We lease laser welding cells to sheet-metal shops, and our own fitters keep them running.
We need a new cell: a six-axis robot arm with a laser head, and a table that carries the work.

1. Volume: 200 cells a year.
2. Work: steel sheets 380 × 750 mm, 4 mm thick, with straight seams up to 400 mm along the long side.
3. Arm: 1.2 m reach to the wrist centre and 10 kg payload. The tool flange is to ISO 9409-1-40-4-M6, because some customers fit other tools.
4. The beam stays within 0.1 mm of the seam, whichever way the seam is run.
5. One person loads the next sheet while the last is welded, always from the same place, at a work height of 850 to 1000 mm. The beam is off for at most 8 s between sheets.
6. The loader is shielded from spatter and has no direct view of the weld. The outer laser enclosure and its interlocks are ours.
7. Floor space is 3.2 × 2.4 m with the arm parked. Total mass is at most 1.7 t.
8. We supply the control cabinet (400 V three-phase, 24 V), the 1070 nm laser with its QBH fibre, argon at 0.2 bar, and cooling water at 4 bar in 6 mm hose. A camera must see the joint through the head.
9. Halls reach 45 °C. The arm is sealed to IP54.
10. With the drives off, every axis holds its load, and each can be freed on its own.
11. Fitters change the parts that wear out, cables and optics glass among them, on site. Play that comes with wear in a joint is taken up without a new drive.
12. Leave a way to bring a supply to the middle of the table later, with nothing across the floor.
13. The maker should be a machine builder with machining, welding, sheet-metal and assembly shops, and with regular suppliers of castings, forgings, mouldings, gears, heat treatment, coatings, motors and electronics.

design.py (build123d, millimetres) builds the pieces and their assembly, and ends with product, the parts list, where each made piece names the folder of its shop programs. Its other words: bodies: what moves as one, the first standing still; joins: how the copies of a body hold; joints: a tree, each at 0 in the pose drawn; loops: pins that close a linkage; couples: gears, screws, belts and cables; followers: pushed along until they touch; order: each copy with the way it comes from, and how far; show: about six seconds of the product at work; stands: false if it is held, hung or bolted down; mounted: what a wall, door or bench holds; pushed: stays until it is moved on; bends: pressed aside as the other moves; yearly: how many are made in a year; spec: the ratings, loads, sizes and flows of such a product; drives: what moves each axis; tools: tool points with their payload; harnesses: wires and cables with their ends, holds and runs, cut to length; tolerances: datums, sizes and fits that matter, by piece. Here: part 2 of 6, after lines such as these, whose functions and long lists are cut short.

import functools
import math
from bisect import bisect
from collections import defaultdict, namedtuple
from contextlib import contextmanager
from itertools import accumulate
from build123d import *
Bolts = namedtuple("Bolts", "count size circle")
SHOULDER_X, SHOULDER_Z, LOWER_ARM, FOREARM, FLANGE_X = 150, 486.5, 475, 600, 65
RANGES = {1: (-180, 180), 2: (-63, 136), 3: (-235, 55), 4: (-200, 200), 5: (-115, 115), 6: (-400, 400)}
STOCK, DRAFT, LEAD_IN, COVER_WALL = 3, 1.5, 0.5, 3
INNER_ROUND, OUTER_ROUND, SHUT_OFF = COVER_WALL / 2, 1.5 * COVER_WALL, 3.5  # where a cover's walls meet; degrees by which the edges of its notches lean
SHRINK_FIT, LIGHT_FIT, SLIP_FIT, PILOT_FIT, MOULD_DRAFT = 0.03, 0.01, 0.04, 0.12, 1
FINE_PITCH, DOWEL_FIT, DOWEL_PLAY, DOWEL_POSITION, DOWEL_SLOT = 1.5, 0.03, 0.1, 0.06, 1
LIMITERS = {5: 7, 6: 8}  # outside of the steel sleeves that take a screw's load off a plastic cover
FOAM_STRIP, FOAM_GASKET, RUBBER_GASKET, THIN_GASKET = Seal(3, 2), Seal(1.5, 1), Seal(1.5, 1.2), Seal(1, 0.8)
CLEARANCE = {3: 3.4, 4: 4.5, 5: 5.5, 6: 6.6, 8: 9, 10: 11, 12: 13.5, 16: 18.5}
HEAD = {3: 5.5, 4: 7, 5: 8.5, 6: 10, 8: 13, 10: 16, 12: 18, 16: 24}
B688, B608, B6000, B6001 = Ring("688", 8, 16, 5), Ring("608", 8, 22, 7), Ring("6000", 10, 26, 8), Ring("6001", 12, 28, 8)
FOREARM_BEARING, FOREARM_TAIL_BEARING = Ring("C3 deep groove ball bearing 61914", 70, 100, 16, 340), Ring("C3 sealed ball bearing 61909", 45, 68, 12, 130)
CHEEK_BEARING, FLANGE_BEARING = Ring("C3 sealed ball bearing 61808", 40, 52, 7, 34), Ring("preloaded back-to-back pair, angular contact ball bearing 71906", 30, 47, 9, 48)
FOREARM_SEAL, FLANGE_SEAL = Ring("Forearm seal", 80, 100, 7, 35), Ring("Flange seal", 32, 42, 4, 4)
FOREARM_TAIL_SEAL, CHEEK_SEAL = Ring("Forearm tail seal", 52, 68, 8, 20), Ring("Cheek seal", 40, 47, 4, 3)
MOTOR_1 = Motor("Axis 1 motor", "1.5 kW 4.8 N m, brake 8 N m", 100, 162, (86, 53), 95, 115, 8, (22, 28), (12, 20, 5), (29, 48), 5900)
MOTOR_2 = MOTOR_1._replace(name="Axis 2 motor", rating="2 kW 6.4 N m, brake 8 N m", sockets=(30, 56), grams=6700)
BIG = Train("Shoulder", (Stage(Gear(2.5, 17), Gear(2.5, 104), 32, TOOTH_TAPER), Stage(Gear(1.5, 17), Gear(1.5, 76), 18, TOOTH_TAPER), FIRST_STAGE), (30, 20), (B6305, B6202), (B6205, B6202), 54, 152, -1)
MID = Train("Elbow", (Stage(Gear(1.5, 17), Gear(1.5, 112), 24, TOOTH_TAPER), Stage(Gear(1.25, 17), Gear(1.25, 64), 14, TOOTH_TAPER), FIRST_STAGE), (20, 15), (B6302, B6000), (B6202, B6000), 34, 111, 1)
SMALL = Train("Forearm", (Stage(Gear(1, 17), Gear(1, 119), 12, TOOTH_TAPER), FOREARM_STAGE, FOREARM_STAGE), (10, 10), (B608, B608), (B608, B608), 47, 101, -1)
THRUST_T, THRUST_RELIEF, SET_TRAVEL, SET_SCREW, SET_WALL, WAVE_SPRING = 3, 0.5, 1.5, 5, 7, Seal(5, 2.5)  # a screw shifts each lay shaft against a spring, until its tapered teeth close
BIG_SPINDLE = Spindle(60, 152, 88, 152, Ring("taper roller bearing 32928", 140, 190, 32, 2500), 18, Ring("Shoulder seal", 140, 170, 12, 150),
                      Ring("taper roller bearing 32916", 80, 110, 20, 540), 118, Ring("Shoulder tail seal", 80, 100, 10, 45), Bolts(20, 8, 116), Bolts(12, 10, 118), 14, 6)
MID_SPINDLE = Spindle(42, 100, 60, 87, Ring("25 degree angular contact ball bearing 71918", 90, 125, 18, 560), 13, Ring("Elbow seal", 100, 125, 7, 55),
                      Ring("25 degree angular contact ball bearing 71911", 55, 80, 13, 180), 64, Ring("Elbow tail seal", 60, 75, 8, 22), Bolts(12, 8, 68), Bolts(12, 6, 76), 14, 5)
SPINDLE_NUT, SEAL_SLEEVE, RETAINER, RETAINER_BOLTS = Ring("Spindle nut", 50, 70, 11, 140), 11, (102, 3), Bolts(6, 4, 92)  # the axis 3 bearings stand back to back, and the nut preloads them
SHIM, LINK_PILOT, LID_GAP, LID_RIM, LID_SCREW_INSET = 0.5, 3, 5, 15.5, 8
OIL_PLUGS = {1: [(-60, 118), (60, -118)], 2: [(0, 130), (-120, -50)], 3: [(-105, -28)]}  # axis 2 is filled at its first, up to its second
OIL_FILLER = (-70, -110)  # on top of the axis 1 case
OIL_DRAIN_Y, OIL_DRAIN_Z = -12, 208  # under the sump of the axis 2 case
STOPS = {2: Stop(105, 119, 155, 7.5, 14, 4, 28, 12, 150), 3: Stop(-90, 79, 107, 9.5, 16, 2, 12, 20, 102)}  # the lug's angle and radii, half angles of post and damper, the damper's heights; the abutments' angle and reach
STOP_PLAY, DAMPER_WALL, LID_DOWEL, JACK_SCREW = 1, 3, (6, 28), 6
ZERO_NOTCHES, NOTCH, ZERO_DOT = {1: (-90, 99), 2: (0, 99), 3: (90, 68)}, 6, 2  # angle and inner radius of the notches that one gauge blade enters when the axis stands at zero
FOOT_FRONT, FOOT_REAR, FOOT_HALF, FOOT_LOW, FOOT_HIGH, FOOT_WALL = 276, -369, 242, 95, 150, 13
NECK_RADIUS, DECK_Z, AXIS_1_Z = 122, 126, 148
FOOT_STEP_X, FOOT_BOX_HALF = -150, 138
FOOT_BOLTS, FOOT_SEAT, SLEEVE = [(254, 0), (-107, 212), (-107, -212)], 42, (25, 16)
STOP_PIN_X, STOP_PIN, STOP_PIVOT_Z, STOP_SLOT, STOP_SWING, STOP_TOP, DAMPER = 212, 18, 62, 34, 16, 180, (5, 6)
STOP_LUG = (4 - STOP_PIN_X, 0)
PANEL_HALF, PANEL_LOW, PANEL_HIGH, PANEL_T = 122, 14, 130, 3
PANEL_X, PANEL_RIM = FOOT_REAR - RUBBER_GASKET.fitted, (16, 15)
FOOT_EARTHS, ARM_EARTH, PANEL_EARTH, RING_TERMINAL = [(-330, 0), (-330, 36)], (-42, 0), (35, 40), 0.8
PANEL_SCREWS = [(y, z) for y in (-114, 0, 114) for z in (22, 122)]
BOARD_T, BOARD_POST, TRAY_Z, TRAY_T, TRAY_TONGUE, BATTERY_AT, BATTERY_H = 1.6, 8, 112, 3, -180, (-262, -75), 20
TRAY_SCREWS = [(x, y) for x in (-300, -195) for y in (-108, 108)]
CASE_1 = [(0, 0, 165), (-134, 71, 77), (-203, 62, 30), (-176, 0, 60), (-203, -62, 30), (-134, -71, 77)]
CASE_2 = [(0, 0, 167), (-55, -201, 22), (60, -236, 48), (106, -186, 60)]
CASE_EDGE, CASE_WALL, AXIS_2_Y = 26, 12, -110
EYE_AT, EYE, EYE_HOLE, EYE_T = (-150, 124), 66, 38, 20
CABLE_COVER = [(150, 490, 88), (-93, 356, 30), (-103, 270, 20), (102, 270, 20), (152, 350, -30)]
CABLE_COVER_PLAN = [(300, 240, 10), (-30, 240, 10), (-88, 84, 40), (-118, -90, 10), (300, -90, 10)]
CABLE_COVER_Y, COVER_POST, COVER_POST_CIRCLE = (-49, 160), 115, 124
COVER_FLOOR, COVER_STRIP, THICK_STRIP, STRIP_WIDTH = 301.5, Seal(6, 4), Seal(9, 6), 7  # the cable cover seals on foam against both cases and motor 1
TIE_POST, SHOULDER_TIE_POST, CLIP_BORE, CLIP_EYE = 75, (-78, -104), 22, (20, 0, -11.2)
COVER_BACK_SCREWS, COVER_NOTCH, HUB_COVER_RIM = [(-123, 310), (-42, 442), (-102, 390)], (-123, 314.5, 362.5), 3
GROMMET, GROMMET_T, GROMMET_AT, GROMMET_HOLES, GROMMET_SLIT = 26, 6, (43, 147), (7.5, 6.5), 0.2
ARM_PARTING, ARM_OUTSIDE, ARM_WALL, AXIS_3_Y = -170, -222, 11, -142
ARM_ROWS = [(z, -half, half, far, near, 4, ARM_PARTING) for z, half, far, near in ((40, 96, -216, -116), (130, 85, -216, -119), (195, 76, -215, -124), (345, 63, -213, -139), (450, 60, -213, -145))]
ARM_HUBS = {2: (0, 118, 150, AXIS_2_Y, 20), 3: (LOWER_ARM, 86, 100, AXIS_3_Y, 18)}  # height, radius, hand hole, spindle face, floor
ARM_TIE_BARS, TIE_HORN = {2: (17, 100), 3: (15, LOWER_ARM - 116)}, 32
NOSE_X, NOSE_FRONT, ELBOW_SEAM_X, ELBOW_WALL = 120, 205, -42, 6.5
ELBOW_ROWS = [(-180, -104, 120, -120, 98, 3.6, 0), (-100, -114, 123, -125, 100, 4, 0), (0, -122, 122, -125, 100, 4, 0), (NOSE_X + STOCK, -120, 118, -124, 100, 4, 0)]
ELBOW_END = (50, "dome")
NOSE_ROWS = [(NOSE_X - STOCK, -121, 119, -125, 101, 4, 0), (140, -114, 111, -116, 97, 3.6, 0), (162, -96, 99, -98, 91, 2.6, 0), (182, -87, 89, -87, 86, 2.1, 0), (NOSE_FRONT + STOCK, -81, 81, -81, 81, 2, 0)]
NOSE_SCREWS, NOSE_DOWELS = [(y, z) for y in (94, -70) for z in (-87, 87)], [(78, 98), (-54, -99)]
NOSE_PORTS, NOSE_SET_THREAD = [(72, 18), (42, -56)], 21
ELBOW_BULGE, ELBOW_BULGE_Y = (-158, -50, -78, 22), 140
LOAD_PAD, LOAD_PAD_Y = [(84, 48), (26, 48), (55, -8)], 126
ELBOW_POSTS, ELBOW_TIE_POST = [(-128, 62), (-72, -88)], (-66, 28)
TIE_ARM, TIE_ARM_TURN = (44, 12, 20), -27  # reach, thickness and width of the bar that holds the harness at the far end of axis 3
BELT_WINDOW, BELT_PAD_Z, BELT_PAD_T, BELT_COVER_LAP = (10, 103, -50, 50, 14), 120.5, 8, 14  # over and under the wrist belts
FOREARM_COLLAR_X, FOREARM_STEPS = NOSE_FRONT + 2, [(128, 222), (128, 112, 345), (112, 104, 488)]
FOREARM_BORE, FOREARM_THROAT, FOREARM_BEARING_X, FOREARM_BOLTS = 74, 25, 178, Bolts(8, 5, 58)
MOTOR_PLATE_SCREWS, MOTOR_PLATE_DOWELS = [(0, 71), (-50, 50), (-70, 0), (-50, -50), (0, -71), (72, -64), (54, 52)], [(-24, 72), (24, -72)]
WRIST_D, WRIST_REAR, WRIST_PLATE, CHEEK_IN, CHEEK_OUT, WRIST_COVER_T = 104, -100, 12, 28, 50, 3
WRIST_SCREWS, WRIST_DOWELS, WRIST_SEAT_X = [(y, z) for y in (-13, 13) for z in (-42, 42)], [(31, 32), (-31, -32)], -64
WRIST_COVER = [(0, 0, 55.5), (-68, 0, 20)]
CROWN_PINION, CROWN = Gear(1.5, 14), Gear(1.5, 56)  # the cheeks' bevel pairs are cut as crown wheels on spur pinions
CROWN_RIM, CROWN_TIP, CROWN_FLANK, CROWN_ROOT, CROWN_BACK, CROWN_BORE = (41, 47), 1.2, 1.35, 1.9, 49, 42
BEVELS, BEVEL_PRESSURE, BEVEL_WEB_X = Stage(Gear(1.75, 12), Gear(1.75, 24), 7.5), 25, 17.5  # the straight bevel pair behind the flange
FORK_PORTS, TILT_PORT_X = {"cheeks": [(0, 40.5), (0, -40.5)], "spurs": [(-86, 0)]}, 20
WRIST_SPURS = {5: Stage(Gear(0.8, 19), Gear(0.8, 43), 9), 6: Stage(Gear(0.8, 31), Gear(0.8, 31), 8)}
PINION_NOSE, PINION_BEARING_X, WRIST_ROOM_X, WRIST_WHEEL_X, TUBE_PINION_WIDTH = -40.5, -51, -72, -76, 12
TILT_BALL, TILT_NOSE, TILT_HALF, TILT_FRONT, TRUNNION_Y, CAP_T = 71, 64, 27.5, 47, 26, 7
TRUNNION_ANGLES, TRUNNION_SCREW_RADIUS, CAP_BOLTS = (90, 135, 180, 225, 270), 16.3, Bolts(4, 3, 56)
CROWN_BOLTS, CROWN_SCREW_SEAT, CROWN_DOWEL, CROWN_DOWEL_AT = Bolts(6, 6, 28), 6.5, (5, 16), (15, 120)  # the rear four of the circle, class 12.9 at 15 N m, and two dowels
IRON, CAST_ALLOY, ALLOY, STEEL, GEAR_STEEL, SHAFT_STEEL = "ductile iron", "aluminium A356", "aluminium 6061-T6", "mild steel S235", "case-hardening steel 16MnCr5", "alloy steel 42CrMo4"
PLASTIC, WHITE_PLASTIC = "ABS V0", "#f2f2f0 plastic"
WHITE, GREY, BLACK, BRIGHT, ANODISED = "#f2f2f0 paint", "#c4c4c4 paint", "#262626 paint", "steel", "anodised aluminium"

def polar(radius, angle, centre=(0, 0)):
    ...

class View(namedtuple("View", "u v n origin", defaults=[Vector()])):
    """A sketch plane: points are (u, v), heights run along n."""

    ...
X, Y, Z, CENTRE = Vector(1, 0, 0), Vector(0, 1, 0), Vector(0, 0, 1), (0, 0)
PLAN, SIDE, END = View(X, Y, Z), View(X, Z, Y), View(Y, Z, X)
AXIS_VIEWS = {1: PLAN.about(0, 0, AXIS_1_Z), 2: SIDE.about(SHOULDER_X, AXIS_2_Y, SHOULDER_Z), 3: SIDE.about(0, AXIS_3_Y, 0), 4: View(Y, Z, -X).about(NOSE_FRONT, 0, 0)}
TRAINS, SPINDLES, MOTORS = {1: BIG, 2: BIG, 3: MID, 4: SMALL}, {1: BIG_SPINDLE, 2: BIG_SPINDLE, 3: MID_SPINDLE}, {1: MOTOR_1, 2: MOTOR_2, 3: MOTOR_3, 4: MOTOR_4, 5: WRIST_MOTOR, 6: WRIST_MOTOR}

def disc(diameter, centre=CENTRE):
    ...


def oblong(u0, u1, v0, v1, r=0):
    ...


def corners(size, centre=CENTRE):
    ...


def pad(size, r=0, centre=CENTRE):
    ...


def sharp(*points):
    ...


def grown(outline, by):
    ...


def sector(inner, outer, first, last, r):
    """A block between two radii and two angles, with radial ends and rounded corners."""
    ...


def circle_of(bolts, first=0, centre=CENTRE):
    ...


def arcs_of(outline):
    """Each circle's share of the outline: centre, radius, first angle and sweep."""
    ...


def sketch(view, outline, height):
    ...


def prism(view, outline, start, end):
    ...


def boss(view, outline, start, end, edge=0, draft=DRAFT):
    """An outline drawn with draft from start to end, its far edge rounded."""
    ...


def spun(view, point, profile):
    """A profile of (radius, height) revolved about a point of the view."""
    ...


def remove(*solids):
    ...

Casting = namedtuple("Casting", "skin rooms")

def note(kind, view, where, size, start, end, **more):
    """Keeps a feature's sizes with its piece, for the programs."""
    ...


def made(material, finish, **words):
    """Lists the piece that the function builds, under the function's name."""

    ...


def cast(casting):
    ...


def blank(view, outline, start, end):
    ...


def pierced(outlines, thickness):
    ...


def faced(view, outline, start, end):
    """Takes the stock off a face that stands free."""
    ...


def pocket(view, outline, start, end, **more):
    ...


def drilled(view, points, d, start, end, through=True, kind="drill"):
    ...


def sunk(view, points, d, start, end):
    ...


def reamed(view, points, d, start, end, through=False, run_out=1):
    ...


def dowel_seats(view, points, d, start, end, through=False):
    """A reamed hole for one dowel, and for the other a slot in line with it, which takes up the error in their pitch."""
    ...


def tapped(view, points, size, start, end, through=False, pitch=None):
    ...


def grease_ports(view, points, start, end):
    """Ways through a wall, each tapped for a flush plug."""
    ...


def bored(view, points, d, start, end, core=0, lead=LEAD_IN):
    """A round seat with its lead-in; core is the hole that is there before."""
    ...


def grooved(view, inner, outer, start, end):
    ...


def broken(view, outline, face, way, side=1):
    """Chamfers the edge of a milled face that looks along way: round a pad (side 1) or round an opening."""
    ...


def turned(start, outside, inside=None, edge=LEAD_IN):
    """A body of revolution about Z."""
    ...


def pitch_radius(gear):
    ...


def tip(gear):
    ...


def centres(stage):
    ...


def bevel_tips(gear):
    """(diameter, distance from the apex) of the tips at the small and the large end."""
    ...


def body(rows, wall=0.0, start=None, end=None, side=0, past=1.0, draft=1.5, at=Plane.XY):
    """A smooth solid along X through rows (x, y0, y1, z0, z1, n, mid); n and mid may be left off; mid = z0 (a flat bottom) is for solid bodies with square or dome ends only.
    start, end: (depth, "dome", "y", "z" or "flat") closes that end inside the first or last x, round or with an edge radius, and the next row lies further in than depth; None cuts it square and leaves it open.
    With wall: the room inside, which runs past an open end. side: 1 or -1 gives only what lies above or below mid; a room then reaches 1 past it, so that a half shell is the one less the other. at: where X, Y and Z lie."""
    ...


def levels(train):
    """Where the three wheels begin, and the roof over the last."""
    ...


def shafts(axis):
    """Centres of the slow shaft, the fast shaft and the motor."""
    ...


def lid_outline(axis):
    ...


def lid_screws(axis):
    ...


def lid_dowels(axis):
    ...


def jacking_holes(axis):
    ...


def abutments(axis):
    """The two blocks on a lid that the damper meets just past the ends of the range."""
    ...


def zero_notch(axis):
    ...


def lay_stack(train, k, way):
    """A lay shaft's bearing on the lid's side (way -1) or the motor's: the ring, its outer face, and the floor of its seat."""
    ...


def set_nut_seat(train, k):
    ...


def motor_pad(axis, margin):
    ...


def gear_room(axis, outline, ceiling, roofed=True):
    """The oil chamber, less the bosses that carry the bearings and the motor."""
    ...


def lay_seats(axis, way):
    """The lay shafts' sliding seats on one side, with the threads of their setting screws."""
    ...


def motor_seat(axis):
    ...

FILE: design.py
def gear_case_seats(axis):
    """What is machined in a gear case: room for the wheels in the cored walls, the spindle's tail seats, the lay shafts' seats, the lid's screws and dowels, the motor's seat."""
    view, train, spindle = AXIS_VIEWS[axis], TRAINS[axis], SPINDLES[axis]
    tail, shoulder = spindle.tail_bearing, spindle.tail_at + spindle.tail_bearing.width
    for k in range(axis < 3, 3):
        drilled(view, [[CENTRE, *shafts(axis)][k]], round(tip(train.stages[k].wheel)) + 8, train.floor, levels(train)[k + 1], False, "skim")
    bored(view, [CENTRE], tail.alloy_seat if axis == 3 else tail.seat, spindle.tail_at, shoulder)
    bored(view, [CENTRE], spindle.tail_seal.outside, shoulder, spindle.length + STOCK + 1)
    lay_seats(axis, 1)
    tapped(view, lid_screws(axis), spindle.lid_screw, train.floor, train.floor + 14)
    reamed(view, lid_dowels(axis), LID_DOWEL[0], train.floor, train.floor + 11)
    motor_seat(axis)


# ================================================================ Castings of the arm


def foot_shapes(inset, base):
    """The low deck, the raised rear with its sloping shoulders, and the connector box."""
    nose = (FOOT_FRONT - FOOT_HALF, 0, FOOT_HALF)
    deck = boss(PLAN, grown([nose, (-318, FOOT_HALF - 34, 34), (-318, 34 - FOOT_HALF, 34)], -inset), base, FOOT_LOW - inset, 22 - inset)
    rear = boss(PLAN, grown(oblong(-350, FOOT_STEP_X, 2 - FOOT_HALF, FOOT_HALF - 2, 32), -inset), base, FOOT_HIGH - 6 - inset, 18 - inset)
    slope = prism(SIDE, sharp((-244 + inset / 2, 160 - inset), (-400, 160), (-400, 40 - inset), (-345 + inset / 2, 40 - inset)), -300, 300)
    box = boss(PLAN, grown(oblong(FOOT_REAR - 5, FOOT_STEP_X - 6, -FOOT_BOX_HALF - 8, FOOT_BOX_HALF + 8, 20), -inset * 1.1), base, FOOT_HIGH - inset, 0 if inset else 12)
    return deck.fuse(rear).cut(slope).fuse(box)


def panel_window():
    side, edge = PANEL_RIM
    return oblong(side - PANEL_HALF, PANEL_HALF - side, PANEL_LOW + edge, PANEL_HIGH - edge, 11)


@functools.cache
def foot_casting():
    notches = [[(*bolt, r), (*polar(60, angle, bolt), r)] for bolt, r, angle in zip(FOOT_BOLTS, (20, 36, 36), (0, 90, -90))]
    with BuildPart() as skin:
        add(foot_shapes(0, -STOCK))
        add(spun(PLAN, CENTRE, [(0, 90), (NECK_RADIUS + 20, 90), (NECK_RADIUS, 106), (NECK_RADIUS - 10, AXIS_1_Z + LINK_PILOT + STOCK), (0, AXIS_1_Z + LINK_PILOT + STOCK)]))
        remove(*(boss(PLAN, notch, FOOT_LOW + 1, FOOT_SEAT + 1, 2) for notch in notches))
    with BuildPart() as room:
        add(foot_shapes(FOOT_WALL, -12))
        add(boss(PLAN, disc(2 * NECK_RADIUS - 26), 60, DECK_Z - STOCK, 8, 15))  # the neck thickens toward its deck, from which it is fed
        add(boss(PLAN, oblong(-200, 0, -50, 50, 12), 60, FOOT_LOW - 10, 5))
        remove(*(prism(PLAN, grown(notch, FOOT_WALL), -STOCK, FOOT_HIGH) for notch in notches))
        remove(boss(PLAN, pad((50, STOP_SLOT + 26), 12, (STOP_PIN_X, 0)), FOOT_HIGH, 38, 5), prism(END, pad((400, 400)), FOOT_REAR - 10, FOOT_REAR + FOOT_WALL))
        remove(*(prism(PLAN, [(*polar(106, a), 5), (*polar(290, a), 5)], 45, FOOT_HIGH) for a in (-90, -40, 40, 90)))  # ribs
        remove(*(prism(PLAN, disc(22, p), TRAY_Z - 2, FOOT_HIGH) for p in TRAY_SCREWS + FOOT_EARTHS))
        add(prism(END, panel_window(), FOOT_REAR - 10, FOOT_REAR + FOOT_WALL + 1))
    return Casting(skin.part, [room.part])


def stop_slot(by=0):
    return [(STOP_PIN_X, s * (STOP_SLOT - STOP_PIN) / 2, STOP_PIN / 2 + 0.2 + by) for s in (1, -1)]


@made(IRON, WHITE)
def make_foot():
    deck, bolts = AXIS_1_Z + LINK_PILOT, BIG_SPINDLE.link_bolts
    with BuildPart() as foot:
        cast(foot_casting())
        faced(PLAN, oblong(FOOT_REAR - 6, FOOT_FRONT, -FOOT_HALF, FOOT_HALF, 10), -STOCK, 0)
        bored(PLAN, [CENTRE], bolts.circle + 20, DECK_Z - STOCK, DECK_Z, lead=0)
        drilled(PLAN, FOOT_BOLTS, CLEARANCE[16], 0, FOOT_SEAT + 1)
        bored(PLAN, FOOT_BOLTS[1:], SLEEVE[0] + PILOT_FIT, 0, SLEEVE[1] / 2 + 1)
        sunk(PLAN, TRAY_SCREWS + FOOT_EARTHS, 24, TRAY_Z - 2, TRAY_Z)
        tapped(PLAN, TRAY_SCREWS + FOOT_EARTHS, 5, TRAY_Z, TRAY_Z + 11)
        pocket(PLAN, disc(2 * NECK_RADIUS), deck + STOCK + 2, deck)
        bored(PLAN, [CENTRE], BIG_SPINDLE.bearing.bore + PILOT_FIT, deck, AXIS_1_Z)
        bored(PLAN, [CENTRE], BIG_SPINDLE.bore + 10, AXIS_1_Z, DECK_Z - 1, lead=0)
        drilled(PLAN, circle_of(bolts), CLEARANCE[bolts.size], AXIS_1_Z, DECK_Z)
        pocket(PLAN, zero_notch(1), deck, deck - NOTCH)
        sunk(PLAN, FOOT_BOLTS, 32, FOOT_SEAT + 2, FOOT_SEAT)
        pocket(PLAN, stop_slot(DAMPER[0]), FOOT_LOW, FOOT_LOW - DAMPER[1])
        pocket(PLAN, stop_slot(), FOOT_LOW - DAMPER[1], STOP_PIVOT_Z - 14)
        reamed(END, [(0, STOP_PIVOT_Z)], 8, STOP_PIN_X + 24, STOP_PIN_X - 19, run_out=0)
        faced(END, oblong(-FOOT_BOX_HALF - 8, FOOT_BOX_HALF + 8, 0, FOOT_HIGH, 4), FOOT_REAR - 5, FOOT_REAR)
        tapped(END, PANEL_SCREWS, 5, FOOT_REAR, FOOT_REAR + FOOT_WALL, through=True)
    return foot.part


def crowned_halves(solid, height):
    """Gives a flat top its draft: each half leans away from the parting at Y = 0."""
    halves = [solid.rotate(Axis((0, 0, height), X), -side * 1.2).split(Plane.XZ, Keep.BOTTOM if side > 0 else Keep.TOP) for side in (1, -1)]
    return halves[0].fuse(halves[1])


def case_1_skin():
    return crowned_halves(boss(AXIS_VIEWS[1], CASE_1, BIG.floor - 10, BIG.top - 2, CASE_EDGE, 0), AXIS_1_Z + BIG.floor).split(Plane.XY.offset(AXIS_1_Z + BIG.floor - STOCK))


def case_2_halves():
    return [boss(AXIS_VIEWS[2], CASE_2, -AXIS_2_Y, BIG.top - 2, 18), boss(AXIS_VIEWS[2], CASE_2, -AXIS_2_Y, BIG.floor + 4)]


@functools.cache
def shoulder_casting():
    two, parting, face = AXIS_VIEWS[2], -AXIS_2_Y, BIG.top - 2
    (mx, my), half, top = shafts(1)[2], MOTOR_1.square / 2 + 3, AXIS_1_Z + BIG.top
    eye = [(*EYE_AT, EYE / 2), (-100, 83, 42)]
    with BuildPart() as skin:
        for half_case in case_2_halves():
            add(half_case)
        add(boss(two, lid_outline(2), BIG.floor + 6, BIG.floor - STOCK))
        add(case_1_skin())
        for end in (my + half, my - half):
            add(boss(SIDE, oblong(mx - half - 2, mx + half + 1, top - 42, top + STOCK + 1, 4), 0, end))
        add(boss(two, motor_pad(2, 3), parting, BIG.top + STOCK))
        add(boss(two, motor_pad(2, 3), parting, parting - 12, 8))
        add(boss(two, disc(COVER_POST_CIRCLE + 24), face - 1, BIG.top + STOCK))
        add(boss(two, disc(22, SHOULDER_TIE_POST), face - 1, BIG.top + 3))
        for side in (1, -1):
            add(boss(two, eye, parting, parting + side * EYE_T / 2, 5))
    with BuildPart() as room_2:
        add(gear_room(2, None, face - CASE_WALL))
        add(prism(two, [(0, 0, 140), (-52, -168, 8), (0, -168, 8)], BIG.floor + 18, levels(BIG)[3]))
        add(prism(two, [(*spot, 20) for spot in shafts(2)[::2]], BIG.floor + 22, levels(BIG)[3]))
    return Casting(skin.part, [gear_room(1, None, face - CASE_WALL - 2), room_2.part])


def cover_posts():
    return circle_of(Bolts(3, 6, COVER_POST_CIRCLE), 30)


def oil_drain():
    """Straight under the pinion of motor 2, where the chamber is deepest."""
    return SHOULDER_X + shafts(2)[2][0], OIL_DRAIN_Y


@made(IRON, WHITE)
def make_shoulder_housing():
    one, two = AXIS_VIEWS[1], AXIS_VIEWS[2]
    with BuildPart() as housing:
        cast(shoulder_casting())
        faced(one, CASE_1, BIG.floor - STOCK, BIG.floor)
        pocket(one, pad((MOTOR_1.square + 24,) * 2, 11, shafts(1)[2]), BIG.top + STOCK + 1, BIG.top)
        gear_case_seats(1)
        sunk(one, [OIL_FILLER], 18, BIG.top - 2, BIG.top - 5)
        tapped(one, [OIL_FILLER], 12, BIG.top - 5, BIG.top - 4 - CASE_WALL, True, FINE_PITCH)
        pocket(two, grown(lid_outline(2), 1), BIG.floor - 20, BIG.floor, band=LID_RIM + 3)
        pocket(two, motor_pad(2, 3), BIG.top + 18, BIG.top)
        pocket(two, disc(COVER_POST_CIRCLE + 28), BIG.top + STOCK, BIG.top)
        gear_case_seats(2)
        sunk(PLAN, [oil_drain()], 18, OIL_DRAIN_Z - 6, OIL_DRAIN_Z)
        drilled(PLAN, [oil_drain()], 12 - FINE_PITCH, OIL_DRAIN_Z, SHOULDER_Z + shafts(2)[2][1] - 17)
        tapped(PLAN, [oil_drain()], 12, OIL_DRAIN_Z, OIL_DRAIN_Z + 15, pitch=FINE_PITCH)
        tapped(two, cover_posts(), 6, BIG.top, BIG.top - 11)
        tapped(two, [SHOULDER_TIE_POST], 6, BIG.top + 3, BIG.top - 7.5)
        bored(two, [EYE_AT], EYE_HOLE, EYE_T / 2 - AXIS_2_Y, -EYE_T / 2 - AXIS_2_Y - 1, lead=0)
        for way in (1, -1):
            broken(two, disc(EYE_HOLE, EYE_AT), way * EYE_T / 2 - AXIS_2_Y, way, -1)
    return housing.part


def lid_face(axis):
    return TRAINS[axis].floor - SPINDLES[axis].lid


def lid_throat(axis):
    """The narrowest bore: the seal's seat on axes 1 and 2, the lip behind the bearing on axis 3."""
    return MID_SPINDLE.bearing.outside - 9 if axis == 3 else BIG_SPINDLE.seal.outside


@functools.cache
def lid_casting(axis):
    view, train, spindle, outer = AXIS_VIEWS[axis], TRAINS[axis], SPINDLES[axis], lid_face(axis)
    with BuildPart() as skin:
        add(boss(view, lid_outline(axis), train.floor + STOCK, outer, 1.5))
        add(boss(view, disc(spindle.bearing.outside + 24), outer + 1, LID_GAP, 5))
        for k, spot in enumerate(shafts(axis)[:2]):
            ring, _, floor = lay_stack(train, k, -1)
            add(boss(view, disc(ring.outside + 16, spot), outer + 4, floor - (SET_WALL + 1 if train.set_from < 0 else 5), 1))
        for block in abutments(axis) if axis in STOPS else ():
            add(boss(view, block, outer + 2, LID_GAP + 0.5))
        if axis == 1:
            add(boss(view, pad((22, 20), 4, STOP_LUG), outer + 1, 14, 2))  # the lug that meets the stop pin
        remove(boss(view, disc(lid_throat(axis) - 2 * STOCK), LID_GAP - 1, train.floor + STOCK + 1))
    return Casting(skin.part, [])


def gear_lid(axis):
    view, train, spindle, outer, throat = AXIS_VIEWS[axis], TRAINS[axis], SPINDLES[axis], lid_face(axis), lid_throat(axis)
    with BuildPart() as lid:
        cast(lid_casting(axis))
        faced(view, lid_outline(axis), train.floor + STOCK, train.floor)
        if axis == 3:
            lip = spindle.bearing_at + spindle.bearing.width
            bored(view, [CENTRE], throat, train.floor, lip - 0.5, throat - 10, 0)
            bored(view, [CENTRE], spindle.bearing.alloy_seat, LID_GAP, lip, throat - 10)
            sunk(view, [max(lid_screws(axis))], HEAD[spindle.lid_screw] + 1, LID_GAP, outer)  # one screw lies in the abutment
        else:
            bored(view, [CENTRE], spindle.bearing.seat, train.floor, spindle.bearing_at - SHIM, throat - 10)
            bored(view, [CENTRE], throat, LID_GAP, spindle.bearing_at, throat - 10)
        lay_seats(axis, -1)
        drilled(view, lid_screws(axis), CLEARANCE[spindle.lid_screw], train.floor, outer)
        dowel_seats(view, lid_dowels(axis), LID_DOWEL[0], train.floor, outer, through=True)
        tapped(view, jacking_holes(axis), JACK_SCREW, train.floor, outer, through=True)
        sunk(view, lid_screws(axis), HEAD[spindle.lid_screw] + 1, outer, outer + 1)
        sunk(view, OIL_PLUGS[axis], 18, outer, outer + 1)
        tapped(view, OIL_PLUGS[axis], 12, train.floor, outer, True, FINE_PITCH)
        pocket(view, zero_notch(axis), LID_GAP, LID_GAP + NOTCH + 2)
    return lid.part


@made(IRON, WHITE)
def make_axis_1_lid():
    return gear_lid(1)


@made(IRON, WHITE)
def make_axis_2_lid():
    return gear_lid(2)


@made(CAST_ALLOY, WHITE)
def make_axis_3_lid():
    return gear_lid(3)


def hub_floor(axis):
    """The machined face inside a hub of the lower arm."""
    *_, face, floor = ARM_HUBS[axis]
    return face - floor + STOCK + 1


def hub_view(axis):
    """A hub of the lower arm, with the heights of its gear case."""
    z, _, _, face, _ = ARM_HUBS[axis]
    return SIDE.about(0, face, z)


def stop_post(axis, angle=0):
    stop = STOPS[axis]
    return sector(stop.inner + DAMPER_WALL, stop.outer - DAMPER_WALL, angle - stop.post, angle + stop.post, 4)


def stop_damper(axis, angle=0):
    stop = STOPS[axis]
    first, last, *inner = sector(stop.inner, stop.outer, angle - stop.damper, angle + stop.damper, 3)
    return [first, *grown(stop_post(axis, angle), DAMPER_WALL)[:2], last, *inner]


def hub_cover_bolts(axis):
    return Bolts(6, 5, ARM_HUBS[axis][2] + 16)


@functools.cache
def lower_arm_casting():
    along = Plane((0, 0, 0), Z, Y)
    with BuildPart() as skin:
        add(body(ARM_ROWS, at=along))
        for axis, (z, radius, hole, face, floor) in ARM_HUBS.items():
            hub, stop = disc(2 * radius, (0, z)), STOPS[axis]
            add(boss(SIDE, hub, ARM_PARTING, face + LINK_PILOT - 2, 12).fuse(boss(SIDE, hub, ARM_PARTING, ARM_OUTSIDE + 2, 16),
                boss(SIDE, disc(SPINDLES[axis].seal.bore + 30, (0, z)), face, face + LINK_PILOT + STOCK), boss(SIDE, disc(hole + 34, (0, z)), ARM_OUTSIDE + 4, ARM_OUTSIDE - STOCK)))
            add(boss(hub_view(axis), grown(stop_post(axis, stop.angle), DAMPER_WALL + 2), ARM_PARTING + 10 - face, stop.seat))
            add(boss(hub_view(axis), stop_post(axis, stop.angle), stop.seat, stop.top, 2))
    with BuildPart() as room:
        add(body(ARM_ROWS, ARM_WALL, past=-20, at=along))
        for axis, (z, radius, hole, face, floor) in ARM_HUBS.items():
            r, near, far, (x, bar) = radius - ARM_WALL - 2, face - floor + STOCK, ARM_OUTSIDE + 12, ARM_TIE_BARS[axis]
            add(spun(SIDE, (0, z), [(0, near), (r - 5, near), (r, near - 5), (r, far + 5), (r - 5, far), (hole / 2, far), (hole / 2, ARM_OUTSIDE - 12), (0, ARM_OUTSIDE - 12)]))
            remove(prism(SIDE, disc(2 * r - 12, (0, z)), near, face + 10), prism(SIDE, disc(12, (x, bar)), ARM_OUTSIDE, AXIS_2_Y))
            remove(prism(PLAN, disc(11, (x, ARM_PARTING)), bar, bar + TIE_HORN))
    return Casting(skin.part, [room.part])


@made(IRON, WHITE)
def make_lower_arm():
    with BuildPart() as arm:
        cast(lower_arm_casting())
        for axis, (z, radius, hole, face, floor) in ARM_HUBS.items():
            spindle, middle = SPINDLES[axis], (0, z)
            faced(SIDE, disc(hole + 34, middle), ARM_OUTSIDE - STOCK, ARM_OUTSIDE)
            broken(SIDE, disc(hole + 34, middle), ARM_OUTSIDE, -1)
            broken(SIDE, disc(hole, middle), ARM_OUTSIDE, -1, -1)
            bored(SIDE, [middle], spindle.link_bolts.circle + 18, face - floor - 1, hub_floor(axis), lead=0)
            tapped(SIDE, circle_of(hub_cover_bolts(axis), 0, middle), 5, ARM_OUTSIDE, ARM_OUTSIDE + 12, through=True)
            pocket(SIDE, disc(spindle.seal.bore + 34, middle), face + LINK_PILOT + STOCK, face + LINK_PILOT)
            bored(SIDE, [middle], spindle.seal.bore + PILOT_FIT, face + LINK_PILOT, face)
            bored(SIDE, [middle], spindle.bore + 4, face, face - floor, lead=0)
            drilled(SIDE, circle_of(spindle.link_bolts, 0, middle), CLEARANCE[8], face, face - floor)
            pocket(hub_view(axis), zero_notch(axis), LINK_PILOT, -NOTCH)
        tapped(SIDE, [ARM_EARTH], 5, hub_floor(2), hub_floor(2) + 10)
    return arm.part


def lug_damper(axis):
    """Hard rubber, 90 Shore A, round the lower arm's iron post; an abutment of the lid squeezes one end"""
    return cut_plate(stop_damper(axis), STOPS[axis].top - STOPS[axis].seat, [stop_post(axis)])


@made("rubber NBR", "black rubber")
def make_axis_2_damper():
    return lug_damper(2)


@made("rubber NBR", "black rubber")
def make_axis_3_damper():
    return lug_damper(3)


def elbow_lobe():
    return lid_outline(3)[1:]


def cover_quarter(gap):
    """The rear of the elbow, on whose left the cover takes the casting's place."""
    return oblong(-200, ELBOW_SEAM_X - gap, -135, 135)


def cover_seat(gap):
    return drafted(cover_quarter(gap), gap, 150)


def belt_pad(margin):
    """The edges of a belt cover, moved out by the margin."""
    x0, x1, y0, y1, _ = BELT_WINDOW
    lap = BELT_COVER_LAP + margin
    return x0 - lap, x1 + lap, y0 - lap, y1 + lap


def belt_pad_edges():
    """Narrow ways along the free edges of a belt pad, whose ends lean with the draft."""
    x0, x1, *sides = belt_pad(2)
    for y in sides:
        lean = abs(y) * math.tan(math.radians(DRAFT))
        yield [(x, y + math.copysign(1, y), 1) for x in (x1 + 2, x0 - 2)]
        yield [(x1 + 1 - share * lean, share * y, 1) for share in (-0.1, 1)]
        yield [(x0 - 1 + share * lean, share * y, 1) for share in (0.7, 1)]


def belt_cover_screws():
    x0, x1, y0, y1 = belt_pad(-BELT_COVER_LAP / 2)
    return [p for a, b in ((1, 0.5), (0.5, 1)) for p in corners((a * (x1 - x0), b * (y1 - y0)), ((x0 + x1) / 2, 0))]


@functools.cache
def elbow_skin():
    return body(ELBOW_ROWS, start=ELBOW_END, at=Plane.XZ)


@functools.cache
def elbow_casting():
    view, deck, (x0, x1, *sides) = AXIS_VIEWS[3], MID.top + STOCK, belt_pad(2)
    with BuildPart() as skin:
        add(elbow_skin())
        add(boss(view, grown(lid_outline(3), 2), MID.top - 2, MID.floor - STOCK))
        add([boss(SIDE, disc(26, p), 115, LOAD_PAD_Y + 2) for p in LOAD_PAD])
        for way in (1, -1):
            add([boss(SIDE, oblong(x0, x1, *sorted((way * 90, way * (BELT_PAD_Z + STOCK + 1))), 2), 0, y) for y in sides])
    with BuildPart() as inside:
        add(boss(view, grown(lid_outline(3), -6), 0, MID_SPINDLE.length, 8, 0))
        add(prism(view, grown(elbow_lobe(), -7), 0, deck))
        add(prism(view, motor_pad(3, 2), 0, deck))
        add([prism(view, disc(24, p), 0, deck) for p in ELBOW_POSTS])
        add([prism(view, disc(16, p), 0, set_nut_seat(MID, k) + 1) for k, p in enumerate(shafts(3)[:2])])
        add([prism(END, [(*p, 13), (p[0] * 1.3, p[1] * 1.3, 20)], NOSE_X - 26, NOSE_X + 20) for p in NOSE_SCREWS])
        add([prism(END, [(*p, 8), (p[0] * 1.3, p[1] * 1.3, 10)], NOSE_X - 18, NOSE_X + 20) for p in NOSE_DOWELS])
        add([prism(SIDE, disc(22, p), 113, 140) for p in LOAD_PAD])
        add([prism(PLAN, oblong(x0, NOSE_X + 20, *sides), way * (BELT_PAD_Z - BELT_PAD_T), way * 140) for way in (1, -1)])
        remove(prism(view, oblong(ELBOW_SEAM_X - 4, 0, -110, 110), MID.top - 3, MID.top + 10))
    with BuildPart() as room:
        add(body(ELBOW_ROWS, ELBOW_WALL, start=ELBOW_END, past=8, at=Plane.XZ))
        remove(inside.part)
        add(cover_seat(0))
    slow, fast, motor = shafts(3)
    return Casting(skin.part, [room.part, gear_room(3, [(*slow, 43), (*fast, 41.5), (*motor, 16)], MID_SPINDLE.length - 7)])


@made(CAST_ALLOY, WHITE)
def make_elbow_housing():
    view = AXIS_VIEWS[3]
    with BuildPart() as housing:
        cast(elbow_casting())
        faced(view, grown(lid_outline(3), 1), MID.floor - STOCK, MID.floor)
        broken(view, grown(lid_outline(3), 0.1), MID.floor, -1)
        pocket(view, motor_pad(3, 2.5), set_nut_seat(MID, 1) + 1, MID.top)
        bored(view, [CENTRE], RETAINER[0] + 4, MID_SPINDLE.tail_at - 2, MID_SPINDLE.tail_at, lead=0)
        tapped(view, circle_of(RETAINER_BOLTS), RETAINER_BOLTS.size, MID_SPINDLE.tail_at, MID_SPINDLE.tail_at + 11)
        sunk(view, [*ELBOW_POSTS, ELBOW_TIE_POST], 16, MID.top + STOCK, MID.top)
        gear_case_seats(3)
        tapped(view, [*ELBOW_POSTS, ELBOW_TIE_POST], 6, MID.top, MID.top - 11)
        sunk(SIDE, LOAD_PAD, 28, LOAD_PAD_Y + 2, LOAD_PAD_Y)
        for p in LOAD_PAD:
            broken(SIDE, disc(25.5, p), LOAD_PAD_Y, 1)
        tapped(SIDE, LOAD_PAD, 8, LOAD_PAD_Y, 113, through=True)
        faced(END, oblong(-104, 128, -124, 122, 40), NOSE_X + STOCK, NOSE_X)
        tapped(END, NOSE_SCREWS, 8, NOSE_X, NOSE_X - 19)
        dowel_seats(END, NOSE_DOWELS, 6, NOSE_X, NOSE_X - 11)
        for way in (1, -1):
            face, inner = way * BELT_PAD_Z, way * (BELT_PAD_Z - BELT_PAD_T - 8)
            pocket(PLAN, oblong(*belt_pad(6), 11), face + way * (STOCK + 1), face)
            pocket(PLAN, oblong(*BELT_WINDOW), face, inner)
            for opening in (oblong(*BELT_WINDOW), *belt_pad_edges()):
                broken(PLAN, opening, face, way, -1)
            tapped(PLAN, belt_cover_screws(), 4, face, inner, through=True)
    return housing.part


def nose_room():
    slow, fast, motor = shafts(4)
    return [(0, 0, 63), (*slow, 23), (*fast, 23), (*motor, 14)]


@functools.cache
def nose_casting():
    with BuildPart() as room:
        add(boss(AXIS_VIEWS[4], grown(nose_room(), -STOCK), levels(SMALL)[3] + 12, SMALL.floor + STOCK, 4))
        add(prism(END, disc(FOREARM_SEAL.bore + 2), NOSE_X, NOSE_FRONT + 12))
    return Casting(body(NOSE_ROWS, at=Plane.XZ), [room.part])

@made(CAST_ALLOY, WHITE)
def make_elbow_nose():
    view, roof, shoulder = AXIS_VIEWS[4], levels(SMALL)[3], FOREARM_BEARING_X + FOREARM_BEARING.width
    with BuildPart() as nose:
        cast(nose_casting())
        faced(END, oblong(-104, 128, -124, 122, 40), NOSE_X - STOCK, NOSE_X)
        pocket(view, nose_room(), roof, SMALL.floor)
        bored(END, [CENTRE], FOREARM_BEARING.alloy_seat, NOSE_FRONT - SMALL.floor, shoulder, FOREARM_SEAL.bore)
        bored(END, [CENTRE], FOREARM_BEARING.outside - 8, shoulder, NOSE_FRONT - FOREARM_SEAL.width + 1, FOREARM_SEAL.bore, 0)
        lay_seats(4, -1)
        tapped(END, MOTOR_PLATE_SCREWS, 5, NOSE_X, NOSE_X + 11)
        reamed(END, MOTOR_PLATE_DOWELS + NOSE_DOWELS, 6, NOSE_X, NOSE_X + 11)
        drilled(END, NOSE_SCREWS, CLEARANCE[8], NOSE_X, NOSE_X + 14)
        faced(END, disc(170), NOSE_FRONT + STOCK, NOSE_FRONT)
        bored(END, [CENTRE], FOREARM_SEAL.outside, NOSE_FRONT, NOSE_FRONT - FOREARM_SEAL.width, FOREARM_SEAL.bore)
        bored(END, NOSE_SCREWS, 15, NOSE_X + 44, NOSE_X + 13, lead=0)
        sunk(view, shafts(4)[:2], CLEARANCE[SET_SCREW], 0, NOSE_SET_THREAD)
        tapped(view, shafts(4)[:2], SET_SCREW, NOSE_SET_THREAD, lay_stack(SMALL, 0, -1)[2], through=True)
        grease_ports(view, NOSE_PORTS, 0, SMALL.floor)
        drilled(view, [(-FOREARM_STEPS[0][0] / 2 - 2, 0)], ZERO_DOT, 0, 1, False)  # the zero mark of axis 4
    return nose.part


def wrist_offset():
    return centres(WRIST_SPURS[5])


def crown_y():
    return wrist_offset() + pitch_radius(CROWN_PINION)


def cheek_bearing_y():
    """The faces of a cheek's bearing, outside its lip seal; the shim under it sets the tilt crown wheel's mesh and the bearings' preload."""
    inner = CHEEK_IN + CHEEK_SEAL.width + SHIM
    return inner, inner + CHEEK_BEARING.width


def flange_rear():
    """The shoulder behind the flange's bearings and their two shims."""
    return TILT_FRONT - 2 * (FLANGE_BEARING.width + SHIM)


def wrist_cover_screws():
    return [polar(52, angle) for angle in (30, 100, -100, -30)] + [(-62, 17), (-62, -17)]


def wrist_pinions():
    return [(side * wrist_offset(), 0) for side in (1, -1)]


def pinion_cores():
    """The pinions' bores are cast hollow, so that the fork's back freezes evenly"""
    return [boss(END, disc(tip(CROWN_PINION) - 1, p), WRIST_ROOM_X - 4, PINION_NOSE - 0.5, 2, 0) for p in wrist_pinions()]


@functools.cache
def fork_casting():
    swing, clear = RANGES[5][1], TILT_NOSE / 2 + 1
    ridge = -TILT_HALF / math.sin(math.radians(swing))
    with BuildPart() as skin:
        add(spun(END, CENTRE, [(0, WRIST_REAR - 1), (WRIST_D / 2, WRIST_REAR - 1), (WRIST_D / 2, -52), (CROWN_RIM[1] - 1, -15), (0, -15)]))
        add(prism(SIDE, grown(WRIST_COVER, 0.5), -CHEEK_OUT - 1, CHEEK_OUT + 1))
        remove(prism(SIDE, sharp((ridge, 0), polar(90, -swing, (ridge, 0)), (70, -82), (70, 82), polar(90, swing, (ridge, 0))), -CHEEK_IN, CHEEK_IN))
        between = prism(SIDE, pad((300, 300)), -CHEEK_IN, CHEEK_IN)
        remove(Solid.make_sphere(TILT_BALL / 2 + 1, Plane.XZ) & between)
        for side in (1, -1):
            remove(Solid.make_cylinder(clear, 100, Plane((0, 0, 0), Y, SIDE.at(polar(1, side * swing), 0))) & between)
            remove(prism(END, pad((42, 40), 6, (0, side * 54)), WRIST_SEAT_X, 0))
        remove(boss(END, [(*p, 17) for p in wrist_pinions()], WRIST_REAR - 1, WRIST_ROOM_X - 1, 2), *pinion_cores())
    return Casting(skin.part, [])


@made(CAST_ALLOY, WHITE)
def make_wrist_fork():
    pinions, floor, cheek = wrist_pinions(), cheek_bearing_y()[1], WRIST_COVER[0][2] + 0.5
    with BuildPart() as fork:
        cast(fork_casting())
        faced(END, disc(WRIST_D), WRIST_REAR - 1, WRIST_REAR)
        pocket(END, [(*p, 19) for p in pinions], WRIST_REAR, WRIST_ROOM_X)
        bored(END, pinions, B6001.seat, WRIST_ROOM_X, PINION_BEARING_X)
        sunk(END, pinions, tip(CROWN_PINION) + 1, PINION_BEARING_X, PINION_NOSE + 1)
        bored(END, [CENTRE], B688.seat, WRIST_ROOM_X, WRIST_ROOM_X + B688.width)
        sunk(END, [CENTRE], 13, WRIST_ROOM_X + B688.width, WRIST_ROOM_X + B688.width + 1)
        drilled(END, WRIST_SCREWS, CLEARANCE[6], WRIST_REAR, WRIST_SEAT_X)
        reamed(END, WRIST_DOWELS, 5, WRIST_REAR, WRIST_REAR + 9)
        for side in (1, -1):
            pocket(SIDE, grown(WRIST_COVER, 1), side * WRIST_D / 2, side * CHEEK_OUT)
            bored(SIDE, [CENTRE], 2 * CROWN_RIM[1] + 2, side * CHEEK_OUT, side * floor, lead=0)
            grooved(SIDE, 62, 2 * CROWN_RIM[1] + 2, side * floor, side * 33.3)
            bored(SIDE, [CENTRE], CHEEK_BEARING.alloy_seat, side * floor, side * (CHEEK_IN + CHEEK_SEAL.width))
            bored(SIDE, [CENTRE], CHEEK_SEAL.outside, side * (CHEEK_IN + CHEEK_SEAL.width), side * (CHEEK_IN - 1), lead=0.3)
            tapped(SIDE, wrist_cover_screws(), 3, side * CHEEK_OUT, side * (CHEEK_OUT - 8))
            grease_ports(PLAN, FORK_PORTS["cheeks"], side * cheek, side * CROWN_RIM[1])
            grease_ports(PLAN, FORK_PORTS["spurs"], side * WRIST_D / 2, side * 19)
        drilled(END, [(-CHEEK_IN - 3, 0)], ZERO_DOT, cheek, cheek - 1, False)  # the zero marks of axes 5 and 6 line up along the right side
    return fork.part


@functools.cache
def tilt_casting():
    with BuildPart() as skin:
        add(Solid.make_sphere(TILT_BALL / 2, Plane.YZ))
        add(prism(END, disc(TILT_NOSE), 0, TILT_FRONT + 1))
        add(prism(SIDE, pad((200, 200)), -TILT_HALF, TILT_HALF), mode=Mode.INTERSECT)
    return Casting(skin.part, [])


def trunnion_screws():
    return [polar(TRUNNION_SCREW_RADIUS, angle) for angle in TRUNNION_ANGLES]


def crown_screws():
    return circle_of(CROWN_BOLTS, 90)[:4]


def crown_dowels():
    radius, angle = CROWN_DOWEL_AT
    return [polar(radius, side * angle) for side in (1, -1)]


@made(SHAFT_STEEL, WHITE)
def make_tilt_housing():
    room, way, boss_r = bevel_tips(BEVELS.wheel)[1][0] + 0.9, round(bevel_tips(BEVELS.pinion)[1][0]) + 1.5, B608.outside / 2 + 1.5
    with BuildPart() as housing:
        cast(tilt_casting())
        faced(END, disc(TILT_NOSE), TILT_FRONT + 1, TILT_FRONT)
        bored(END, [CENTRE], FLANGE_BEARING.seat, TILT_FRONT, flange_rear())
        bored(END, [CENTRE], room, flange_rear(), boss_r, lead=0)
        grooved(END, 2 * boss_r + 1, room, boss_r, 5)
        tapped(END, circle_of(CAP_BOLTS, 45), 3, TILT_FRONT, TILT_FRONT - 7)
        for side, points, size, depth in ((1, crown_screws(), CROWN_BOLTS.size, 10.5), (-1, trunnion_screws(), 3, 6)):
            bored(SIDE, [CENTRE], CHEEK_BEARING.bore + SLIP_FIT, side * TILT_HALF, side * TRUNNION_Y, lead=0.3)
            tapped(SIDE, points, size, side * TRUNNION_Y, side * (TRUNNION_Y - depth))
            grease_ports(PLAN, [(TILT_PORT_X, 0)], side * TILT_NOSE / 2, side * (room / 2 - 1))
        dowel_seats(SIDE, crown_dowels(), CROWN_DOWEL[0], TRUNNION_Y, TRUNNION_Y - CROWN_DOWEL[1] / 2 - 1)
        bored(SIDE, [CENTRE], way, -TRUNNION_Y, -boss_r, lead=0)
        bored(SIDE, [CENTRE], B608.seat, -boss_r, B608.width / 2, lead=0)
        sunk(SIDE, [CENTRE], 18, B608.width / 2, B608.width / 2 + 1)
    return housing.part


# ================================================================ Covers


def moulded(moulding):
    with BuildPart() as cover:
        cast(moulding)
    return cover.part


def blended(builder, radius):
    """Rounds the edges in which the last feature meets the body."""
    seams = builder.edges(Select.NEW)
    fillet(builder.edges().filter_by(lambda edge: any(seam.distance_to(edge @ 0.5) < 0.01 for seam in seams)), radius)


def drafted(outline, start, end, edge=0):
    return boss(SIDE, outline, start, end, edge, MOULD_DRAFT)


def limiter_hole(size, point):
    return disc(LIMITERS[size] + 0.3, point)


def cable_cover_body(inset, back, corner=0):
    face = CABLE_COVER_Y[1]
    with BuildPart() as shell:
        add(drafted(grown(CABLE_COVER, -inset), back, face - inset, 16 - inset))
        for limit in (prism(PLAN, grown(CABLE_COVER_PLAN, -inset), 200, 600), drafted(oblong(-200, 300, COVER_FLOOR + inset, 700), back, face + 5)):
            add(limit, mode=Mode.INTERSECT)
            if corner:
                fillet(shell.edges(Select.NEW).filter_by_position(Axis.Y, back + 1, face + 1), corner)
    return shell.part


def cover_edge_y():
    return AXIS_2_Y + BIG.top - 2 + COVER_STRIP.fitted


def case_2_clearance():
    return boss(AXIS_VIEWS[2], grown(CASE_2, COVER_STRIP.fitted), BIG.floor, cover_edge_y() - AXIS_2_Y, 18 + COVER_STRIP.fitted, 0.6)


def floor_slot(throat, back):
    """The cover's way round the spindle of axis 1."""
    return [(0, 0, throat), *sharp((-throat - 2, back), (throat + 2, back))]


def grommet_view():
    """The cable cover's wall over motor 2: v runs along Y, and n points out."""
    centre, radius, angle, _ = arcs_of(CABLE_COVER)[0]
    u = SIDE.at(polar(1, angle + 90), 0)
    n = SIDE.at(polar(1, angle), math.tan(math.radians(MOULD_DRAFT))).normalized()
    return View(-u, u.cross(n), n, SIDE.at(polar(radius, angle, centre), CABLE_COVER_Y[0]) - u * GROMMET_AT[0])


def grommet_outline(play=0):
    along, half, start = GROMMET_AT[1], (GROMMET - play) / 2, cover_edge_y() - CABLE_COVER_Y[0] - (not play)
    mouth = half + (along - start) * math.tan(math.radians(SHUT_OFF))
    return [(0, along, half), *sharp((-mouth, start), (mouth, start))]


def grommet_holes():
    """Over the two plugs of motor 2."""
    return [(0, GROMMET_AT[1] + z - MOTOR_2.sockets[1]) for z in MOTOR_2.sockets]


def cover_notch(gap, start, end):
    (_, low, high), lean = COVER_NOTCH, math.tan(math.radians(SHUT_OFF))
    return sharp(*((y, z + side * (gap + lean * (y - CABLE_COVER_Y[0]))) for y, z, side in ((start, low, 1), (end, low, 1), (end, high, -1), (start, high, -1))))


def motor_notch():
    return cover_notch(0, CABLE_COVER_Y[0] - 1, shafts(1)[2][1] + 14)


@functools.cache
def cable_cover_moulding():
    two, back = AXIS_VIEWS[2], CABLE_COVER_Y[0]
    with BuildPart() as skin:
        add(cable_cover_body(0, back, OUTER_ROUND))
        add([drafted(disc(8, p), back, back + 12, 1) for p in COVER_BACK_SCREWS])
    ways = [prism(END, motor_notch(), COVER_NOTCH[0] - 1, COVER_NOTCH[0] + 8), prism(grommet_view(), grommet_outline(), -8, 2)]  # for the leads of motors 1 and 2
    pins = [prism(SIDE, disc(2.3, p), back, back + 9) for p in COVER_BACK_SCREWS] + [prism(two, limiter_hole(6, p), BIG.top + COVER_POST - 1, BIG.top + COVER_POST + 5) for p in cover_posts()]
    slot = prism(PLAN, floor_slot(BIG_SPINDLE.tail_seal.bore / 2 + 3, back - 1), COVER_FLOOR - 1, COVER_FLOOR + 8)
    return Casting(skin.part, [cable_cover_body(COVER_WALL, back - COVER_WALL, INNER_ROUND), case_2_clearance(), slot, *ways, *pins])


@made(PLASTIC, WHITE_PLASTIC)
def make_cable_cover():
    return moulded(cable_cover_moulding())


@made(PLASTIC, WHITE_PLASTIC)
def make_cable_cover_back():
    """Bedded in silicone sealant on the cover's rim; its tongue closes the notch that passes motor 1"""
    back, outside, x, end = CABLE_COVER_Y[0], CABLE_COVER_Y[0] - COVER_WALL, COVER_NOTCH[0], shafts(1)[2][1] - 14
    with BuildPart() as plate:
        blank(SIDE, CABLE_COVER, outside, back)
        add(prism(SIDE, oblong(-200, 80, COVER_FLOOR, SHOULDER_Z), 0, 2 * back), mode=Mode.INTERSECT)
        remove(case_2_clearance())
        add([prism(SIDE, disc(8, p), outside, back) for p in COVER_BACK_SCREWS])
        add(prism(END, cover_notch(0.3, outside, end), x, x + 5) & prism(PLAN, sharp((x, outside), (x + 4.2, outside), (x + 2.9, end), (x + 1.3, end)), 0, 600))
        drilled(SIDE, COVER_BACK_SCREWS, 3.4, outside, back)
    return plate.part


def make_cable_cover_seal():
    """A foam strip stuck on the axis 2 case, all round under the edges of the cover and its back; drawn as it sits, squeezed by a third"""
    lap, outside = (STRIP_WIDTH - COVER_WALL) / 2, CABLE_COVER_Y[0] - COVER_WALL
    with BuildPart() as strip:
        add(cable_cover_body(-lap, outside) & case_2_clearance())
        remove(cable_cover_body(COVER_WALL + lap, outside + STRIP_WIDTH), *case_2_halves())
    return strip.part


def make_cable_cover_floor_seal():
    """The same round the spindle of axis 1, under the cover's floor"""
    throat, back = BIG_SPINDLE.tail_seal.outside / 2, CABLE_COVER_Y[0]
    with BuildPart() as strip:
        blank(PLAN, grown(floor_slot(throat, -throat), STRIP_WIDTH), COVER_FLOOR - THICK_STRIP.fitted, COVER_FLOOR + COVER_WALL)
        for room in (prism(PLAN, grown(floor_slot(throat, -throat), 0.2), AXIS_1_Z, SHOULDER_Z), case_1_skin(), case_2_clearance(), cable_cover_body(0, back), prism(SIDE, oblong(-99, 99, COVER_FLOOR, SHOULDER_Z), back, 2 * back)):
            remove(room)
    return strip.part


def make_motor_plug_seal():
    """And round the two plugs of motor 1, between the motor and the cover"""
    (x, y), (low, high) = shafts(1)[2], (AXIS_1_Z + BIG.top + z for z in MOTOR_1.sockets)
    window = oblong(y - 13, y + 13, low - 9, high + 9, 2)
    with BuildPart() as strip:
        blank(END, grown(window, STRIP_WIDTH), x + MOTOR_1.square / 2, COVER_NOTCH[0] + 4)
        remove(prism(END, window, x, 0), cable_cover_body(0, CABLE_COVER_Y[0]))
    return strip.part


@functools.cache
def elbow_cover_moulding():
    seat, bulge = AXIS_3_Y + MID.top + COVER_POST, oblong(*ELBOW_BULGE, 18)

    def wells(radius, floor, edge):
        return [boss(SIDE, disc(2 * radius + 3, p), floor + 70, floor, edge, 1.2) for p in ELBOW_POSTS]

    with BuildPart() as room:
        add(body(ELBOW_ROWS, COVER_WALL, start=ELBOW_END, at=Plane.XZ))
        add(boss(SIDE, grown(bulge, -COVER_WALL), 20, ELBOW_BULGE_Y - COVER_WALL, 7))
        blended(room, OUTER_ROUND)
        remove(*wells(8, seat, 2))
        blended(room, INNER_ROUND / 2)
    with BuildPart() as skin:
        add(elbow_skin())
        add(cover_seat(FOAM_STRIP.fitted), mode=Mode.INTERSECT)
        add(boss(SIDE, bulge, 20, ELBOW_BULGE_Y, 10))
        blended(skin, INNER_ROUND)
        remove(*wells(6, seat + COVER_WALL, INNER_ROUND / 2))
    return Casting(skin.part, [room.part, *(prism(SIDE, limiter_hole(6, p), seat - 1, seat + 5) for p in ELBOW_POSTS)])


@made(PLASTIC, WHITE_PLASTIC)
def make_elbow_cover():
    return moulded(elbow_cover_moulding())


def make_elbow_cover_seal():
    """A foam strip stuck along the casting's edge, drawn as it sits: the cover squeezes it by a third"""
    with BuildPart() as strip:
        add(body(ELBOW_ROWS, 0.5, start=ELBOW_END, at=Plane.XZ))
        add(cover_seat(0).cut(cover_seat(FOAM_STRIP.fitted)), mode=Mode.INTERSECT)
        remove(body(ELBOW_ROWS, 5.5, start=ELBOW_END, at=Plane.XZ))
    return strip.part


def belt_cover_plate(thickness, *openings):
    return cut_plate(grown(oblong(*BELT_WINDOW), BELT_COVER_LAP), thickness, [*openings, *(disc(CLEARANCE[4], p) for p in belt_cover_screws())])


@made(ALLOY, WHITE)
def make_belt_cover():
    """Over a window through which a wrist belt is checked, tensioned and changed, and the pulleys' hubs are freed"""
    return belt_cover_plate(COVER_WALL)


@made("rubber NBR", "black rubber")
def make_belt_cover_gasket():
    """Under a belt cover"""
    return belt_cover_plate(THIN_GASKET.free, oblong(*BELT_WINDOW))


@made(ALLOY, "aluminium")
def make_harness_arm():
    """Reaches from the elbow's tie post to axis 3; the tie goes through the hole at its tip"""
    (reach, thickness, width), heel = TIE_ARM, -8
    with BuildPart() as part:
        note("saw", PLAN, CENTRE, 0, heel, reach, section={"type": "rect", "w": width, "h": thickness})
        extrude(sketch(PLAN, pad((width, thickness)), heel), reach - heel, dir=Z)
        drilled(END, [CENTRE], CLEARANCE[6], width / 2, -width / 2)
        drilled(SIDE, [(0, reach - 7)], 6, thickness / 2, -thickness / 2)
    return part.part


def hub_cover_moulding(axis):
    """A dished cap over a hand hole of the lower arm"""
    r = ARM_HUBS[axis][2] / 2
    with BuildPart() as skin:
        add(boss(PLAN, disc(2 * r + 32), 0, HUB_COVER_RIM, 2))
        add(boss(PLAN, disc(2 * r + 2), 0, 16, 10, 10))
        blended(skin, INNER_ROUND)
    with BuildPart() as room:
        add(prism(PLAN, disc(2 * r + 32), -COVER_WALL, 0))
        add(boss(PLAN, disc(2 * r + 2 - 2 * COVER_WALL), 0, 16 - COVER_WALL, 7, 10))
        fillet(room.edges().filter_by(GeomType.CIRCLE).filter_by_position(Axis.Z, -1, 1).sort_by(SortBy.RADIUS)[0], OUTER_ROUND)
    return Casting(skin.part, [room.part, *(prism(PLAN, limiter_hole(5, p), 0, 5) for p in circle_of(hub_cover_bolts(axis)))])


@made(PLASTIC, WHITE_PLASTIC)
def make_shoulder_hub_cover():
    return moulded(hub_cover_moulding(2))


@made(PLASTIC, WHITE_PLASTIC)
def make_elbow_hub_cover():
    return moulded(hub_cover_moulding(3))


def hub_gasket(axis):
    """Under a hub cover's rim, set back from its edge and the gate there"""
    hole = ARM_HUBS[axis][2]
    return cut_plate(disc(hole + 29), FOAM_GASKET.free, [disc(hole + 2), *(limiter_hole(5, p) for p in circle_of(hub_cover_bolts(axis)))])


@made("foam", "light grey foam")
def make_shoulder_hub_gasket():
    return hub_gasket(2)


@made("foam", "light grey foam")
def make_elbow_hub_gasket():
    return hub_gasket(3)


@made("rubber NBR", "black rubber")
def make_lead_grommet():
    """Closes round the two sleeved leads of motor 2, which are pressed in along its slit before the cover is seated"""
    slit = oblong(-GROMMET_SLIT / 2, GROMMET_SLIT / 2, cover_edge_y() - CABLE_COVER_Y[0] - 1, GROMMET_AT[1])
    with BuildPart() as grommet:
        blank(PLAN, grommet_outline(0.1), 0, GROMMET_T)
        pierced([*(disc(d, p) for d, p in zip(GROMMET_HOLES, grommet_holes())), slit], GROMMET_T)
    return grommet.part


@made(ALLOY, WHITE)
def make_wrist_cover():
    with BuildPart() as cover:
        blank(PLAN, WRIST_COVER, 0, WRIST_COVER_T)
        drilled(PLAN, wrist_cover_screws(), CLEARANCE[3], WRIST_COVER_T, 0)
    return cover.part


@made("rubber NBR", "black rubber")
def make_wrist_cover_gasket():
    """Keeps the grease in a cheek"""
    return cut_plate(WRIST_COVER, THIN_GASKET.free, [disc(2 * CROWN_RIM[1] + 2), *(disc(CLEARANCE[3], p) for p in wrist_cover_screws())])


# ================================================================ Spindles, wheels and shafts


def wheel_seat(train, spindle):
    """The ground step that the output wheel is shrunk onto, so that its teeth run true with the bearings."""
    return spindle.hub + SHRINK_FIT, levels(train)[0] + train.stages[0].width / 2


def hollow_spindle(train, spindle, steps):
    link, wheel, wheel_at = spindle.link_bolts, spindle.wheel_bolts, levels(train)[0]
    turned(0, steps, [(spindle.bore, steps[-1][-1])], 1)
    tapped(PLAN, circle_of(link), link.size, 0, 16)
    tapped(PLAN, circle_of(wheel, 15), wheel.size, wheel_at, wheel_at - 1.6 * wheel.size)


@made(SHAFT_STEEL, BRIGHT)
def make_shoulder_spindle():
    spindle = BIG_SPINDLE
    with BuildPart() as part:
        hollow_spindle(BIG, spindle, [(spindle.bearing.journal, spindle.bearing_at + spindle.bearing.width), (spindle.collar, levels(BIG)[0]), wheel_seat(BIG, spindle), (spindle.hub - 0.5, spindle.tail_at), (spindle.tail_bearing.journal, spindle.length)])
    return part.part


def spindle_nut_at():
    return MID_SPINDLE.tail_at + MID_SPINDLE.tail_bearing.width + SEAL_SLEEVE


def spindle_end(axis):
    return spindle_nut_at() + SPINDLE_NUT.width + 1 if axis == 3 else BIG_SPINDLE.length


@made(SHAFT_STEEL, BRIGHT)
def make_elbow_spindle():
    spindle, nut_at = MID_SPINDLE, spindle_nut_at()
    with BuildPart() as part:
        hollow_spindle(MID, spindle, [(spindle.collar, spindle.bearing_at), (spindle.bearing.journal, levels(MID)[0]), wheel_seat(MID, spindle), (spindle.hub - 0.5, spindle.tail_at - 2),
                                      (spindle.tail_bearing.journal, nut_at - 5), (SPINDLE_NUT.bore, spindle_end(3))])
        note("thread", PLAN, CENTRE, SPINDLE_NUT.bore, spindle_end(3), nut_at - 2.5, pitch=FINE_PITCH)
    return part.part
